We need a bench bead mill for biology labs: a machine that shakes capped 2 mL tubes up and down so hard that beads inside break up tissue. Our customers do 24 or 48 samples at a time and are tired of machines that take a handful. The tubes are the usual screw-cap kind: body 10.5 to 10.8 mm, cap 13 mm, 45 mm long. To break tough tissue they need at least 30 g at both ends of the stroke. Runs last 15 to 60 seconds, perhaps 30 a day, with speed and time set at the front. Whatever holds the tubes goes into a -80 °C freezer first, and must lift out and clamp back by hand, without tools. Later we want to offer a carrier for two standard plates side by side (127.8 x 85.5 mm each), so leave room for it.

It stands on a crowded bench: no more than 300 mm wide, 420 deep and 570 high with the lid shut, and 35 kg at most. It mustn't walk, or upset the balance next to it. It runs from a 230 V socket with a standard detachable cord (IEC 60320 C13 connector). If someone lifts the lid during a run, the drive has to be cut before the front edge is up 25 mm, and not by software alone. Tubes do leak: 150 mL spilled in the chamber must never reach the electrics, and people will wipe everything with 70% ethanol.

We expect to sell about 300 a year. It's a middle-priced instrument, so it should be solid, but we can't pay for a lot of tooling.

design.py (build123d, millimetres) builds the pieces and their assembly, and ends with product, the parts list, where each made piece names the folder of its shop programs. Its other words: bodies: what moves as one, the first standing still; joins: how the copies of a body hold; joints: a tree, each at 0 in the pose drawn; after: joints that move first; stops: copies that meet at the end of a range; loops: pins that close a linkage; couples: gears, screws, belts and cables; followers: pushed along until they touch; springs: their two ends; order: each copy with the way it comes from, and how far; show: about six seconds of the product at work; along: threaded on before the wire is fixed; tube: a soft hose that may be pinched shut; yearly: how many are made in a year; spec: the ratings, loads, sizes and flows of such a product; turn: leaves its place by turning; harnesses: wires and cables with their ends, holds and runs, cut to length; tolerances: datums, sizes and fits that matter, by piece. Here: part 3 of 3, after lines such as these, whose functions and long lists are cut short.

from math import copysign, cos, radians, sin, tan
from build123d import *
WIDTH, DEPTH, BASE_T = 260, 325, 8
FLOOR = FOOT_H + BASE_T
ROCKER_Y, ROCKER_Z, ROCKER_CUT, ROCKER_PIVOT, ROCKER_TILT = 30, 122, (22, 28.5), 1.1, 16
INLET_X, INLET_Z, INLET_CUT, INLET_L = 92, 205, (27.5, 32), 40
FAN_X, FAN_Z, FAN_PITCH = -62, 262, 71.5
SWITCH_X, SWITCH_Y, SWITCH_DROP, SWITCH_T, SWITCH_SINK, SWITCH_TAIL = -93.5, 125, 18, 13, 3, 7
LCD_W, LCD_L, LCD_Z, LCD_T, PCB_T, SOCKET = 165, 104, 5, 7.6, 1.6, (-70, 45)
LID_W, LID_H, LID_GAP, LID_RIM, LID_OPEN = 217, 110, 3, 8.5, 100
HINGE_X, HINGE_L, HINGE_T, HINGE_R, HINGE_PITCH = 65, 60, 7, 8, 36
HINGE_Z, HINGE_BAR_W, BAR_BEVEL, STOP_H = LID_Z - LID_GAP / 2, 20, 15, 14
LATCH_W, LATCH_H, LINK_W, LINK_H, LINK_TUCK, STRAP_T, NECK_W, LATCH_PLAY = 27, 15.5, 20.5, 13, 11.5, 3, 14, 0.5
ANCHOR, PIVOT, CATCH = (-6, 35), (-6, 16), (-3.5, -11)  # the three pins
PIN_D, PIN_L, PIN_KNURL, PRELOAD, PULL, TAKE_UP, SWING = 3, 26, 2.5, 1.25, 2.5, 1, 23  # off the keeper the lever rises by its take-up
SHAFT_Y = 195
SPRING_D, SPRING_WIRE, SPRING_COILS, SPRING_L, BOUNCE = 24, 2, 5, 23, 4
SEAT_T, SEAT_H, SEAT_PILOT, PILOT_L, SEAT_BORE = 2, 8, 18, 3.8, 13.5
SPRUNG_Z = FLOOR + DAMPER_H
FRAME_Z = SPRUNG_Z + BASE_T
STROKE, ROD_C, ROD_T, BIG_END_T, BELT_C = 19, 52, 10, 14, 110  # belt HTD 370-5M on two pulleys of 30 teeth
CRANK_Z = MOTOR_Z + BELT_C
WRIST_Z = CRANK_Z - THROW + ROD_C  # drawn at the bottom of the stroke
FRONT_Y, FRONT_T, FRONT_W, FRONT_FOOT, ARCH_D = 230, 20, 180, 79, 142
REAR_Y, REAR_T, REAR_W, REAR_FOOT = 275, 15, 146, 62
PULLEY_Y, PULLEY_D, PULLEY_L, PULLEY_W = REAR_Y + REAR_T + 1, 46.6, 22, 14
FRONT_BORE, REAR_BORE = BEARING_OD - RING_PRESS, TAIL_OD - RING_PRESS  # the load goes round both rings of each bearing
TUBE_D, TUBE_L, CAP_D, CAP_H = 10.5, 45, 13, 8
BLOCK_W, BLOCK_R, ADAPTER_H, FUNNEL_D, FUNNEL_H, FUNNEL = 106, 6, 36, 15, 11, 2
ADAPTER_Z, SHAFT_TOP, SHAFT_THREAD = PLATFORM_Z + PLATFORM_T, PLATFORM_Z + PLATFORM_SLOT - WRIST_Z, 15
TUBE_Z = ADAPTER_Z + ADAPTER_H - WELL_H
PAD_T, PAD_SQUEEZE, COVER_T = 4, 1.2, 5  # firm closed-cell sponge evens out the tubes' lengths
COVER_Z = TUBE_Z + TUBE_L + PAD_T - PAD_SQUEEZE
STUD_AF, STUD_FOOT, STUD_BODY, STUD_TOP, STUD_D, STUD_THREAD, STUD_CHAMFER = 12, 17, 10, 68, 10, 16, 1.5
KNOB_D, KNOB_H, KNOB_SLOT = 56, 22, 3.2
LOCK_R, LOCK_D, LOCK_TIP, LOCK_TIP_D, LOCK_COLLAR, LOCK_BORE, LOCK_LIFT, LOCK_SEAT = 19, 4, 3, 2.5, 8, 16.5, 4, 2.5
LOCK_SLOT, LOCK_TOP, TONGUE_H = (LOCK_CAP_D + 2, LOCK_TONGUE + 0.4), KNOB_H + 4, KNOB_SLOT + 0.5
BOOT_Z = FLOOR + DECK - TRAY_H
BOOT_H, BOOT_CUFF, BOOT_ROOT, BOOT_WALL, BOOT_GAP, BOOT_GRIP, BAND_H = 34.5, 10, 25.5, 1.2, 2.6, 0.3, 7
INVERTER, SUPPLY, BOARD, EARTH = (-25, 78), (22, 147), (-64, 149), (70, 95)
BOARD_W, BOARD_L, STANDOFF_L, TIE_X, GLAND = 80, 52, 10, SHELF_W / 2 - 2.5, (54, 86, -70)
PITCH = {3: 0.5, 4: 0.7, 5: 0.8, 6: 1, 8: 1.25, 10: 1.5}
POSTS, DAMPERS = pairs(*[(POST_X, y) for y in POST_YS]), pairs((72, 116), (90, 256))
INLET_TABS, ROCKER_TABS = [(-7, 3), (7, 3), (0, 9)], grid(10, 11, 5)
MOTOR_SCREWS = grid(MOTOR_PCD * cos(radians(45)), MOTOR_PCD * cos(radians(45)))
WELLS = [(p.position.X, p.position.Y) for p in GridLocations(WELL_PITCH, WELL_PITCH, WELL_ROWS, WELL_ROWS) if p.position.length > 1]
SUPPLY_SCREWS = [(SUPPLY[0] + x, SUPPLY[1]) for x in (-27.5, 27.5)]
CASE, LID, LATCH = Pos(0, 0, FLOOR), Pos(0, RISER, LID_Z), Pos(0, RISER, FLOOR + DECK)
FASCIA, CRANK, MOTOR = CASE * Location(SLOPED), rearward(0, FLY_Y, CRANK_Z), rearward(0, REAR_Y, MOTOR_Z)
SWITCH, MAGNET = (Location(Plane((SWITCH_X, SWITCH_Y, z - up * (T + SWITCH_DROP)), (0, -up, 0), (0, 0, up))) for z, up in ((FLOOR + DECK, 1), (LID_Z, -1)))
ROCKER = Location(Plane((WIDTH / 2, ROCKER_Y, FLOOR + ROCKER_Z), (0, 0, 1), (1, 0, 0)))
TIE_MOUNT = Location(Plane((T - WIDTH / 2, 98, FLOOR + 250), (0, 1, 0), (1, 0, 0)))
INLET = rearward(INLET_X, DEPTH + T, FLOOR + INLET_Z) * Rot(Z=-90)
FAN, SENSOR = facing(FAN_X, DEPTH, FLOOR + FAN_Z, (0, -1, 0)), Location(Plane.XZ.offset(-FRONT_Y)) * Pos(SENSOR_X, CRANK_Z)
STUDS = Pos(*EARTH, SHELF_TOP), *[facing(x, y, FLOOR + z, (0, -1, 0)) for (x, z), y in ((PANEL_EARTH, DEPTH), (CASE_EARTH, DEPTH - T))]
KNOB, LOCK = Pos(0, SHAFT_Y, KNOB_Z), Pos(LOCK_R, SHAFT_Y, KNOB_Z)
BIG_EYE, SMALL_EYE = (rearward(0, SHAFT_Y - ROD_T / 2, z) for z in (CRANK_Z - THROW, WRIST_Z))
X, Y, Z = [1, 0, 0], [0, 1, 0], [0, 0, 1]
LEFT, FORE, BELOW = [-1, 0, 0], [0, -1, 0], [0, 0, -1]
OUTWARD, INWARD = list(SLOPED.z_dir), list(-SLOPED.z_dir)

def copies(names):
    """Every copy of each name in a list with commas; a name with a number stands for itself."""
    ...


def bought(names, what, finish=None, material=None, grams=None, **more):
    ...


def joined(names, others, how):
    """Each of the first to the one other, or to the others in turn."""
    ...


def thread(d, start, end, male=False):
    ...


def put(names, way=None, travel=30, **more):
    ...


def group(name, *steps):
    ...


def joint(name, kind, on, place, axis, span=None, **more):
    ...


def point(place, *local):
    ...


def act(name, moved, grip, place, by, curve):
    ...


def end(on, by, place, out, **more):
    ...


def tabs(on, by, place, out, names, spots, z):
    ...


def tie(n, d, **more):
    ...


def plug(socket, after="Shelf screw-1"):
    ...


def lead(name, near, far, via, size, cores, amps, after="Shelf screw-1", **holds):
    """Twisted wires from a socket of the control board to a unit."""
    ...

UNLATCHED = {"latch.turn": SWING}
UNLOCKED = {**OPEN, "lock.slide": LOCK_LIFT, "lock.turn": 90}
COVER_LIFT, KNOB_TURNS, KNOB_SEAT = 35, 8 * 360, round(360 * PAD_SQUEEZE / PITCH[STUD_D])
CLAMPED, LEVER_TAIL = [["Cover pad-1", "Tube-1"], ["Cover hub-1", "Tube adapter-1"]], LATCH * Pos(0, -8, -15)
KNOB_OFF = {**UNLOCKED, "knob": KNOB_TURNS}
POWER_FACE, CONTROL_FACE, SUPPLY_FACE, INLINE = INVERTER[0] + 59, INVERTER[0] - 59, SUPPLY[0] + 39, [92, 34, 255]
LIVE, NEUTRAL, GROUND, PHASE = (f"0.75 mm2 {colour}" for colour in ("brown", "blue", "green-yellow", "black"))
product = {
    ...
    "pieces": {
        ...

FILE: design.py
        **bought("Wrist circlip", "shaft circlip DIN 471 8 x 0.8", "blackened steel", "spring steel", 0.2, flexible=True),
        **bought("Key", "key DIN 6885 A 5 x 5 x 16", "steel", "steel C45", 3),
        **bought("Shim", "shim ring DIN 988 15 x 21 x 1", "steel", "steel", 1.3),
        **bought("End washer", "large washer 5.3 x 20 x 1.5", "zinc steel", "steel", 3),
        **bought("Pan spacer", "spacer sleeve 4.3 x 8 x 8", "aluminium", "aluminium", 1),
        **bought("Boot clamp", "stepless low-profile band clamp 24 x 5", "stainless steel", "stainless steel 304", 2, flexible=True),
        **bought("Cuff clamp", "stepless low-profile band clamp 77 x 7", "stainless steel", "stainless steel 304", 8, flexible=True),
        **bought("Foot", "rubber foot 46 x 32 with steel washer, screw hole M6, 45 kg", "black rubber", "rubber", 40),
        **bought("Hinge leaf, Hinge flap", "torque hinge 60 x 60, left, 3 N m, for M6", "black paint", "zinc", 104),
        **bought("Motor pulley", "timing pulley HTD 5M, 30 teeth, 9 mm belt, two flanges, bore 14, keyway", "aluminium", "aluminium", 56,
                 threads=[thread(5, (9.3, 0, PULLEY_W / 2), (21, 0, PULLEY_W / 2))]),
        **bought("Crank pulley", "timing pulley HTD 5M, 30 teeth, 9 mm belt, with hub, no flanges, bore 14, keyway", "aluminium", "aluminium", 66),
        **bought("Belt", "timing belt round-tooth 5 mm, 9 wide, endless, 370 long, 74 teeth", "black rubber", "rubber", 11, flexible=True),
        **bought("Motor", "three-phase motor, frame 71 B14, 370 W, 4 poles, 230 V", "grey paint", "aluminium", 5740,
                 threads=[thread(6, (x, y, 0), (x, y, -11)) for x, y in MOTOR_SCREWS]),
        **bought("Motor shaft", "three-phase motor, frame 71 B14, 370 W, 4 poles, 230 V", "steel", "steel C45", 260),
        **bought("Inverter", "frequency inverter for 370 W, single-phase 230 V in, 0 to 70 Hz, DC braking, safe-stop input, loss 26 W", "dark grey plastic", "PC-ABS V0", 1000),
        **bought("Power supply", "enclosed power supply 24 V 25 W, 1.1 A, 78 x 51 x 28", "aluminium", "aluminium", 170,
                 threads=[thread(3, (x - SUPPLY[0], 0, 0), (x - SUPPLY[0], 0, 4)) for x, _ in SUPPLY_SCREWS]),
        **bought("Mains inlet", "IEC inlet C14 with mains filter and fuse T 6.3 A, snap-in", "black plastic", "PA6", 45),
        **bought("Mains switch", "red lit rocker switch 31 x 25, 2-pole, 16 A 250 V", "black plastic", "PA6", 11),
        **bought("Rocker", "red lit rocker switch 31 x 25, 2-pole, 16 A 250 V", "#a8242a plastic", "PC", 4),
        **bought("Lid switch", "coded magnetic safety switch 36 x 26 x 13, two reed contacts, on within 8 mm, off beyond 18", "black plastic", "PBT", 20),
        **bought("Tie mount", "self-adhesive cable tie mount 19 x 19", "white plastic", "PA6", 0.7),
        **bought("Lid magnet", "coded actuator magnet 36 x 26 x 13, potted", "black plastic", "PBT", 20),
        **bought("Fan, Fan rotor", "axial fan 80 x 80 x 25, 24 V 2.4 W, 64 m3/h", "black plastic", "PBT", 37),
        **bought("Speed sensor", "inductive sensor, block 18 x 18 x 35, 5 mm, NPN 24 V", "orange plastic", "ABS", 25),
        **bought("Touch screen", "7 inch serial touch screen module, 800 x 480, 24 V 4 W", "#1f35a8 plastic", "glass", 290),
        **bought("Tube", "screw-cap tube 2 mL with beads and sample", "white plastic", "PP", 3, prop=True),
    },
    "bodies": {
        "frame": ["Base plate-1"],
        "suspension": copies("Sprung plate, Spring seat, Damper stud, Foot dowel, Front upright, Rear upright, Frame screw, Motor, Motor washer, Motor screw, Belt, "
                             "Outer ring, Rear outer ring, Bearing circlip, Guide, Bush, Oil felt, Dowel, Guide screw, Slide plate, Slide washer, Slide screw, "
                             "Speed sensor, Sensor screw"),
        "motor": copies("Motor shaft, Motor pulley, Set screw"),
        "crank": copies("Crankshaft, Flywheel, Key, Inner ring, Rear inner ring, Bearing spacer, Shim, Crank pulley, End washer, End screw with thread lock, "
                        "Big end needles, Crank circlip"),
        "rod": copies("Connecting rod, Big end cup, Small end cup"),
        "shaker": copies("Shaft, Wrist pin, Wrist circlip, Small end needles, Boot, Boot clamp, Platform, Stud, Locating pin"),  # the boot's cuff stays on the tray
        "adapter": ["Tube adapter-1"] + copies("Tube")[1:],
        "tube": ["Tube-1"],  # every tube lifts out as this one does
        "cover": copies("Cover plate, Cover hub, Cover pad"),
        "knob": copies("Knob, Knob insert, Lock spring"),
        "lock": copies("Lock pin, Lock cap"),
        "lid": copies("Lid, Lid side, Lid rim, Lid gasket, Lid lining, Lid bar, Hinge flap, Flap screw, Latch base, Latch link, Anchor pin, Latch screw, "
                      "Lid stop-2, Switch bracket-2, Lid magnet, Switch screw-3, Switch screw-4, Switch nut-3, Switch nut-4"),
        "latch": copies("Latch lever, Lever pin"),
        "rocker": ["Rocker-1"],
        "fan": ["Fan rotor-1"],
    },
    "joins": [  # nuts, studs and standoffs that are pressed into sheet are self-clinching: the sheet flows into their undercut
        *joined("Left side, Right side, Deck", "Front", "weld"), *joined("Left side, Right side, Switch bracket-1", "Deck", "weld"),
        *joined("Lug", "Left side, Right side", "weld"), *joined("Side lining, Tie mount", "Left side, Right side", "glue"),
        *joined("Panel nut", "Left side, Right side", "press"), *joined("Left side, Right side, Deck", "Deck bar", "weld"),
        *joined("Lid stop", "Deck bar, Lid bar", "weld"), *joined("Tray end, Tray rim, Tray collar", "Tray", "weld"), *joined("Tray end", "Tray rim", "weld"),
        *joined("Tray nut", "Deck", "press"), *joined("Switch nut", "Switch bracket-1, Switch bracket-1, Switch bracket-2, Switch bracket-2", "press"),
        *joined("Mains inlet, Mains switch", "Rear panel, Right side", "snap"), *joined("Fascia, Screen gasket", "Bezel", "glue"),
        *joined("Fascia", "Front", "glue"),  # a bead of silicone along its lower rim
        *joined("Lid side, Lid rim", "Lid", "weld"), *joined("Lid side, Switch bracket-2", "Lid rim", "weld"), *joined("Lid side, Lid", "Lid bar", "weld"),
        *joined("Lid gasket, Lid lining", "Lid rim, Lid", "glue"), *joined("Anchor pin", "Latch base", "press"), *joined("Lever pin", "Latch lever", "press"),
        *joined("Inner ring, Rear inner ring", "Crankshaft", "press"), *joined("Foot dowel", "Sprung plate", "press"), *joined("Cover hub", "Cover plate", "press"),
        *joined("Big end cup, Small end cup", "Connecting rod", "press"), *joined("Bush, Dowel", "Guide", "press"),
        *joined("Outer ring, Rear outer ring", "Front upright, Rear upright", "press"),
        *joined("Locating pin", "Platform", "press"), *joined("Cover pad", "Cover plate", "glue"), *joined("Knob insert", "Knob", "press"),
        *joined("Standoff, Inverter nut", "Shelf", "press"), *joined("Earth stud", "Shelf, Rear panel, Right side", "press"),
        *joined("Boot clamp, Shaft", "Boot", "clamp"), *joined("Wrist circlip", "Wrist pin", "snap"),
        # the glue on these threads is a medium thread lock, which a key undoes
        *joined("Frame screw, Guide screw", "Front upright, Front upright, Rear upright, Rear upright", "glue"), *joined("Sensor screw", "Front upright", "glue"),
        *joined("Motor screw", "Motor", "glue"), *joined("Set screw", "Motor pulley", "glue"), *joined("Foot screw, Post", "Base plate", "glue"),
        *joined("Slide screw", "Guide", "glue"), *joined("Switch screw", "Switch nut", "glue"), *joined("Damper screw", "Damper", "glue"),
        *joined("End screw with thread lock, Stud, Lock cap", "Crankshaft, Shaft, Lock pin", "glue"), *joined("Keeper screw", "Keeper", "glue"),
    ],
    "joints": [
        # the drive also sways and rocks on its springs and dampers, within the seats' rubber stops
        joint("suspension", "slide", "frame", Pos(0, SHAFT_Y, SPRUNG_Z), Z, [-BOUNCE, BOUNCE]),
        joint("motor", "hinge", "suspension", MOTOR, Y),
        joint("crank", "hinge", "suspension", CRANK, Y),
        joint("rod", "hinge", "crank", BIG_EYE, Y),
        joint("shaker", "slide", "suspension", Pos(0, SHAFT_Y, WRIST_Z), Z, [0, STROKE]),
        joint("lid", "hinge", "frame", Pos(0, DEPTH + HINGE_R, HINGE_Z), LEFT, [0, LID_OPEN], after=UNLATCHED, holds_by=["Hinge flap-1", "Hinge leaf-1"]),
        joint("latch", "turn-slide", "lid", LATCH * Pos(0, *PIVOT), BELOW, {"slide": [-TAKE_UP, PULL], "turn": [0, SWING]}, about=LEFT, holds_by=["Lever pin-2", "Keeper-1"]),
        joint("lock", "turn-slide", "knob", LOCK, Z, {"slide": [0, LOCK_LIFT], "turn": [0, 90]}, after={"lock.slide": LOCK_LIFT}),  # lifted, it turns all round
        joint("knob", "screw", "shaker", KNOB, Z, [0, KNOB_TURNS], pitch=PITCH[STUD_D], comes_out=True, after=UNLOCKED, holds_by=["Lock pin-1", "Cover plate-1"]),
        joint("cover", "slide", "shaker", Pos(0, SHAFT_Y, COVER_Z), Z, [0, COVER_LIFT], comes_out=True, after=KNOB_OFF, holds_by="hand"),
        joint("adapter", "slide", "shaker", Pos(0, SHAFT_Y, ADAPTER_Z), Z, [0, 70], comes_out=True, after={**KNOB_OFF, "cover": COVER_LIFT}, holds_by="hand"),
        joint("tube", "slide", "adapter", Pos(WELLS[0][0], SHAFT_Y + WELLS[0][1], TUBE_Z), Z, [0, 35], comes_out=True, after={**KNOB_OFF, "cover": COVER_LIFT}, holds_by="hand"),
        joint("rocker", "hinge", "frame", ROCKER * Pos(Z=ROCKER_PIVOT), Y, [0, 2 * ROCKER_TILT], holds_by=["Rocker-1", "Mains switch-1"]),
        joint("fan", "hinge", "frame", FAN, Y),
    ],
    "stops": [{"joint": "latch.slide", "at": PULL, "between": ["Lever pin-1", "Latch base-1"]},
              {"joint": "lid", "at": LID_OPEN, "between": copies("Lid stop")[::-1]},
              {"joint": "suspension", "at": -BOUNCE, "between": ["Spring seat-1", "Lower retainer-1"]},
              {"joint": "suspension", "at": BOUNCE, "between": ["Spring seat-5", "Upper retainer-1"]}],
    "loops": [{"between": ["rod", "shaker"], "at": point(SMALL_EYE), "axis": Y}],
    "couples": [{"follows": "crank", "drive": "motor", "between": ["Crank pulley-1", "Motor pulley-1"], "belt": "Belt-1"}],
    "followers": [{"joint": "latch.slide", "between": ["Lever pin-2", "Keeper-1"], "toward": -1}],
    "springs": [
        *[{"copy": f"{name}-{n + 1}", "from": ["frame", [x, y, z + way * SPRING_L]], "to": ["suspension", [x, y, z]]} for n, (x, y) in enumerate(POSTS)
          for name, z, way in (("Lower spring", SPRUNG_Z - SEAT_T, -1), ("Upper spring", FRAME_Z + SEAT_T, 1))],
        *[{"copy": f"Damper-{n + 1}", "from": ["frame", [x, y, FLOOR]], "to": ["suspension", [x, y, SPRUNG_Z]]} for n, (x, y) in enumerate(DAMPERS)],
        {"copy": "Boot-1", "from": ["frame", [0, SHAFT_Y, BOOT_Z]], "to": ["shaker", [0, SHAFT_Y, BOOT_Z + BOOT_H]]},  # a bellows that only follows
        {"copy": "Latch link-1", "from": ["lid", point(LATCH, 0, *ANCHOR)], "to": ["latch", point(LATCH, 0, *PIVOT)]},
        {"copy": "Lock spring-1", "from": ["knob", point(LOCK, 0, 0, LOCK_BORE)], "to": ["lock", point(LOCK, 0, 0, LOCK_SEAT)]},
    ],
    "harnesses": [  # the earth rings lie under their nuts, which are tightened once the rings are on
        {"name": "Mains", "after": "Shelf screw-1",
         "ends": {"inlet": tabs("Mains inlet", "spade 6.3", INLET, FORE, "L N PE", INLET_TABS, -INLET_L - 8),
                  "switch": {"by": "Mini-Fit 2x2", "at": INLINE, "out": Z, "mates": "Switch.plug", "after": "@housing"},
                  "inverter": end("Inverter", "ferrule", (POWER_FACE, 58, 280), X, row=Y, pitch=7.5),
                  "supply": end("Power supply", "ferrule", (SUPPLY_FACE, 136, 219), X, row=Y, pitch=7.5),
                  "earth": end("Earth stud-1", "ring M4", point(STUDS[0]), FORE), "panel": end("Earth stud-2", "ring M4", point(STUDS[1]), BELOW),
                  "case": end("Earth stud-3", "ring M4", point(STUDS[2]), BELOW, after="@housing")},
         "holds": {"rear": tie(1, 5.5), "middle": tie(0, 5.5), "fork": {"at": [92, 62, 232], "along": FORE}},
         "runs": [{"via": ["inlet", 150, [100, 215, 270], "rear", 73, "middle", 45, "fork"], "cover": "sleeve"},
                  {"via": ["fork", 130, [110, 55, 275], [100, 48, 297], "switch"], "cover": "sleeve"},
                  ["fork", 100, [80, 45, 275], "inverter", 135, [80, 100, 255], "supply"], ["fork", 42, "earth"], ["inlet", 100, "panel", 130, "case"]],
         "wires": [["L", "inlet.L", "switch.1", LIVE, 4], ["N", "inlet.N", "switch.2", NEUTRAL, 4], ["PE", "inlet.PE", "earth.1", GROUND],
                   ["PE", "inlet.PE", "panel.1", GROUND], ["PE", "panel.1", "case.1", GROUND],
                   ["SL", "switch.3", "inverter.1", LIVE, 4], ["SN", "switch.4", "inverter.2", NEUTRAL, 4], ["PE", "earth.1", "inverter.3", GROUND],
                   ["SL", "inverter.1", "supply.1", LIVE, 0.3], ["SN", "inverter.2", "supply.2", NEUTRAL, 0.3], ["PE", "inverter.3", "supply.3", GROUND]]},
        {"name": "Switch", "after": "Mains switch-1",  # it stays with the housing, and is plugged in through the hatch
         "ends": {"switch": tabs("Mains switch", "spade 6.3", ROCKER, LEFT, "L N SL SN", ROCKER_TABS, -26),
                  "plug": {"by": "Mini-Fit 2x2", "at": INLINE, "out": BELOW, "mates": "Mains.switch", "after": "@housing"}},
         "runs": [{"via": ["switch", 90, [74, 34, 195], "plug"], "cover": "sleeve"}],
         "wires": [[net, f"switch.{net}", f"plug.{n}", LIVE if n % 2 else NEUTRAL, 4] for n, net in enumerate(("L", "N", "SL", "SN"), 1)]},
        {"name": "Motor", "after": "Shelf screw-1",
         "ends": {"inverter": end("Inverter", "ferrule", (POWER_FACE, 93, 280), X, row=Y, pitch=7.5),
                  "earth": end("Earth stud-1", "ring M4", point(STUDS[0]), Y), "motor": end("Motor", "lead", point(MOTOR, *GLAND), Z)},
         "holds": {"shelf": tie(2, 6.5)},
         "runs": [{"via": ["inverter", 140, [92, 100, 255], "shelf", 68, "motor"], "cover": "braid"}, ["earth", 60, "shelf"]],
         "wires": [[net, f"inverter.{n}", f"motor.{n}", PHASE, 1.9] for n, net in enumerate("UVW", 1)] + [["PE", "earth.1", "motor.4", GROUND]]},
        lead("Supply", plug("J1"), end("Power supply", "ferrule", (SUPPLY_FACE, 162, 219), X, row=Y, pitch=7.5), [145, [20, 160, 255]], "AWG20", "VIN red, GND black", 0.4),
        lead("Screen", plug("J2", "@housing"), end("Touch screen", "JST XH 4", point(FASCIA, *SOCKET, LCD_Z - PCB_T - 7), INWARD, row=X), [135, [-92, 118, 250], "tie", 90],
             "AWG24", "+24V red, TX white, RX green, GND black", 0.2, "Fascia screw-1", tie=tie(3, 3.5, after="@housing")),
        lead("Speed", plug("J3"), end("Speed sensor", "lead", point(SENSOR, -35, 0, 9), LEFT), [70, [-85, 178, 245], "tie", 75, [-100, 220, 222]],
             "AWG24", "+24V brown, SENSOR black, GND blue", 0.02, tie=tie(5, 3)),
        lead("Lid", plug("J4", "@housing"), end("Lid switch", "lead", point(SWITCH, 0, SWITCH_T / 2, -SWITCH_TAIL), BELOW), [100, [-112, 140, 245], "tie", 120, [-112, 80, 245], "wall", 105],
             "AWG24", "+5V orange, LID yellow, STOP_A white, STOP_B brown", 0.02, "@housing", tie=tie(4, 3.5), wall={"tie": "Tie mount-1", "at": point(TIE_MOUNT, 0, 0, 6.3), "along": Z}),
        lead("Run", plug("J5"), end("Inverter", "ferrule", (CONTROL_FACE, 98, 280), LEFT, row=Y, pitch=3.8), [95], "AWG24",  # its speed input is scaled to 4.3 V for 70 Hz
             "STOP_A white, STOP_B brown, FWD violet, COM grey, SPEED blue, GND black", 0.01),
        lead("Fan", plug("J6"), end("Fan", "lead", (FAN_X - 40, DEPTH - 12, FLOOR + FAN_Z - 25), LEFT), [70, [-102, 176, 245], "tie", 190, [-116, 260, 235]],
             "AWG24", "+24V red, FAN_N black", 0.1, tie=tie(6, 2.8)),  # its slack lets the rear panel come off
    ],
    "order": [
        put("Base plate"), put("Foot", BELOW), put("Foot screw", BELOW), put("Post", Z), put("Lower retainer", Z, 80),
        put("Lower spring", Z, 80),
        group("flywheel", put("Crankshaft"), put("Key-1", Z, 10), put("Flywheel", Y, 110)),
        group("belt", put("Motor pulley"), put("Belt", in_place="wound")),
        group("upright", put("Front upright"), put("Outer ring, Inner ring", Y, 20), put("Bearing circlip", Y, 10)),
        group("rod", put("Connecting rod"), put("Big end cup, Big end needles", FORE, 20), put("Small end cup, Small end needles", FORE, 15)),
        group("guide", put("Guide"), put("Bush-1", BELOW), put("Oil felt", Z), put("Bush-2", Z), put("Shaft", Z, 95), put("@rod", BELOW), put("Wrist pin", FORE),
              put("Wrist circlip-1", FORE), put("Wrist circlip-2", Y, 10)),
        group("drive", put("Sprung plate"), put("@upright", Z), put("Rear upright", Z, 240), put("@flywheel", FORE, 90),
              put("Bearing spacer", Y, 70), put("Rear outer ring, Rear inner ring", Y, 40), put("Frame screw", BELOW), put("Foot dowel", BELOW),
              put("Shim", Y), put("Key-2", Z, 10), put("Crank pulley", Y), put("End washer", Y, 10), put("End screw with thread lock", Y),
              put("Motor, Motor shaft", FORE, 250), put("@belt", Y), put("Set screw", Z, 20), put("Motor washer", Y), put("Motor screw", Y),
              put("@guide", FORE, 130), put("Guide screw", Z), put("Dowel", Z), put("Crank circlip", FORE, 10),
              put("Slide plate, Speed sensor", FORE), put("Slide washer", FORE), put("Slide screw, Sensor screw", FORE),
              *[put(f"Damper-{n + 1}, Damper stud-{n + 1}", BELOW) for n in range(len(DAMPERS))]),
        put("Spring seat-1, Spring seat-2, Spring seat-3, Spring seat-4", Z, 60), put("@drive", Z, 70),
        put("Spring seat-5, Spring seat-6, Spring seat-7, Spring seat-8", Z, 45), put("Upper spring", Z, 40),
        put("Upper retainer", Z), put("Post nut", Z, 15), put("Damper washer", BELOW), put("Damper screw", BELOW),
        put("Pillar", Z, 80), put("Pillar screw", BELOW),
        group("shelf", put("Shelf"), put("Standoff, Inverter nut, Earth stud-1", BELOW, 20), put("Earth nut-1", Z, 20),
              put("Inverter, Power supply, Control board", Z), put("Inverter screw, Board screw", Z, 15), put("Supply screw", BELOW, 10)),
        put("@shelf", path=[[0, 0, 15], [0, -180, 0]]), put("Shelf screw", Z),
        group("fascia", put("Fascia"), put("Bezel", OUTWARD, 10), put("Screen gasket", INWARD, 20), put("Touch screen", INWARD), put("Screen screw", INWARD, 15)),
        group("tray", put("Tray"), put("Tray end, Tray collar", Z, 60), put("Tray rim", Z)),
        group("bracket", put("Switch bracket-1"), put("Switch nut-1, Switch nut-2", LEFT, 10)),
        group("deck", put("Deck"), put("Tray nut", BELOW, 10), put("Deck bar", BELOW, 40), put("@bracket", BELOW), put("Lid stop-1", Y, 10)),
        group("left", put("Left side"), put("Panel nut-1, Panel nut-3, Panel nut-5", FORE, 10)),
        group("right", put("Right side"), put("Panel nut-2, Panel nut-4, Panel nut-6", FORE, 10), put("Earth stud-3", Y, 15)),
        group("housing", put("Front"), put("@deck", Y, 260), put("@left", LEFT), put("@right", X), put("Lug", BELOW),
              put("Keeper", FORE, 10), put("Keeper screw", Y, 10), put("Lid switch", X, 15), put("Switch screw-1, Switch screw-2", X, 20),
              put("Side lining-1, Tie mount", X, 10), put("Side lining-2", LEFT, 10), put("Mains switch, Rocker", X, 40), put("@fascia", OUTWARD), put("Fascia screw", INWARD, 15)),
        put("@housing", Z, 345), put("Case screw", BELOW), put("Earth nut-3", path=[[0, -15, 0], [-40, 0, 0], [0, 40, 0]]),
        put("Pan spacer", BELOW, 10), put("Pan", BELOW), put("Pan screw", BELOW),
        group("rear", put("Rear panel"), put("Earth stud-2", Y, 20), put("Earth nut-2", FORE, 20), put("Fan, Fan rotor", FORE), put("Fan screw", Y, 20), put("Mains inlet", Y, 55)),
        put("@rear", Y, 55), put("Panel screw", Y, 15),
        put("Tray gasket", Z, 10), put("@tray", Z, 70), put("Tray screw", Z, 15), put("Boot", Z, 60), put("Cuff clamp, Boot clamp", Z, 60),
        group("platform", put("Platform"), put("Locating pin", Z, 15)),
        put("@platform", Z), put("Stud", Z),
        put("Tube adapter", Z, 70), put("Tube", Z, 40),
        group("cover", put("Cover plate"), put("Cover hub", BELOW, 10), put("Cover pad", BELOW)),
        group("knob", put("Knob"), put("Knob insert", BELOW, 20), put("Lock spring", BELOW, 20), put("Lock pin", BELOW), put("Lock cap", Z, 15)),
        put("@cover", Z, COVER_LIFT), put("@knob", Z, 20),
        group("latch", put("Latch base"), put("Latch link", Y, 20), put("Anchor pin", X)), group("lever", put("Latch lever"), put("Lever pin-2", X)),
        group("upper bracket", put("Switch bracket-2"), put("Switch nut-3, Switch nut-4", LEFT, 10)),
        group("rim", put("Lid rim"), put("@upper bracket", Z, 10)),
        group("lid", put("Lid"), put("Lid side-1", LEFT), put("Lid side-2", X), put("Lid bar", FORE, 10), put("Lid stop-2", Y, 10), put("@rim", BELOW),
              put("Lid lining", BELOW, 120), put("Lid gasket", BELOW, 15),
              put("@latch", FORE), put("Latch screw", path=[[0, 30, 0], [0, 0, -60]]),
              put("Lid magnet", BELOW), put("Switch screw-3, Switch screw-4", path=[[25, 0, 0], [0, 0, -40]])),
        put("@lid", Z, 90), put("Hinge leaf-1, Hinge flap-1", Y), put("Hinge leaf-2, Hinge flap-2", Y), put("Leaf screw, Flap screw", Y, 20),
        put("@lever", path=[[0, 0, -1], [0, -30, 0]]), put("Lever pin-1", X),
    ],
    "tolerances": {
        "Front upright": {"features": [{"at": [FRONT_BORE / 2, CRANK_Z, FRONT_T / 2], "size": "H6"}]},
        "Rear upright": {"features": [{"at": [REAR_BORE / 2, CRANK_Z, REAR_T / 2], "size": "H6"}]},
        "together": [[piece, f"{side} upright"] for piece in ("Sprung plate", "Guide") for side in ("Front", "Rear")],  # dowelled once the crankshaft has lined them up
    },
    "spec": {
        "size": [269, 368, 506], "grams": 31000, "volts": 230, "watts": 450, "rpm": 2100,
        "mates": [["Tube adapter-1", "tube 2 hole"]], "wetted": ["Tube-1"], "meets": ["water", "ethanol"], "range_c": [-80, 40],  # only adapter and tubes are frozen
        "work": [{"drive": "motor", "by": "motor", "out": "shaker", "travel": STROKE, "newtons": 200, "rated": 2500}],  # steady push at mid-stroke; 1.7 N m are left at 70 Hz
        "loads": [{"joint": "shaker", "newtons": 650}, {"joint": "crank", "newton_metres": 3.3}],  # peaks from 1.2 kg shaken at top speed
        "acts": [
            act("rock the mains switch", "rocker", "Rocker", ROCKER * Pos(-10, 0, 8), ["over-centre spring of the switch"], [[0, 2], [14, 6], [18, -2], [2 * ROCKER_TILT, 0]]),
            act("lid latch", "latch.turn", "Latch lever", LEVER_TAIL, ["Latch link-1", ["Lever pin-2", "Keeper-1"]], [[0, 25], [1, 28], [7, -9], [11, -4], [12, 1], [SWING, 1]]),
            act("door", "lid", "Latch base", LATCH * Pos(0, -LATCH_H, 38), ["friction of the torque hinges"], [[0, 32], [45, 28], [LID_OPEN, 19]]),
            act("pull the lock pin", "lock.slide", "Lock cap", LOCK * Pos(Z=LOCK_TOP + 2), ["Lock spring-1"], [[0, 11.5], [LOCK_LIFT, 21.6]]),
            act("park the lock pin", "lock.turn", "Lock cap", LOCK * Pos(Z=LOCK_TOP + 2), ["friction at the end of the spring"], [[0, 15], [90, 15]]),
            act("rotor lid", "knob", "Knob", KNOB * Pos(-KNOB_D / 2, 0, KNOB_H / 2), CLAMPED, [[0, 1600], [30, 500], [KNOB_SEAT, 20], [KNOB_TURNS, 20]]),
            act("lift the cover plate", "cover", "Cover plate", Pos(-BLOCK_W / 2, SHAFT_Y, COVER_Z + COVER_T / 2), [], [[0, 1.5], [COVER_LIFT, 1.5]]),
            act("tube from hole", "tube", "Tube", Pos(WELLS[0][0], SHAFT_Y + WELLS[0][1], TUBE_Z + TUBE_L - CAP_H / 2), [], [[0, 0.03], [35, 0.03]]),
            act("lift the adapter", "adapter", "Tube adapter", Pos(2 - BLOCK_W / 2, SHAFT_Y, ADAPTER_Z), [], [[0, 3.7], [70, 3.7]]),
            act("rotor lid", "knob", "Knob", KNOB * Pos(-KNOB_D / 2, 0, KNOB_H / 2), CLAMPED, [[KNOB_TURNS, 20], [KNOB_SEAT, 20], [30, 650], [0, 2000]]),
            act("door", "lid", "Latch base", LATCH * Pos(0, -LATCH_H, 38), ["friction of the torque hinges", ["Lid gasket-1", "Deck-1"]], [[LID_OPEN, 26], [45, 17], [0.3, 11], [0, 55]]),
            act("lid latch", "latch.turn", "Latch lever", LEVER_TAIL, ["Latch link-1", ["Lever pin-2", "Keeper-1"]], [[SWING, 1], [12, 1], [11, 13], [7, 24], [1, -9], [0, -8]]),
        ],
    },
    "show": [
        {"move": {"latch.turn": SWING}, "seconds": 0.6}, {"move": {"lid": LID_OPEN}, "seconds": 1.3},
        {"light": True, "seconds": 0.3}, {"move": {"motor": 2160, "fan": 2880}, "seconds": 2.5, "steady": True},
        {"move": {"lid": 0}, "seconds": 1.2}, {"move": {"latch.turn": 0}, "seconds": 0.5},
    ],
}
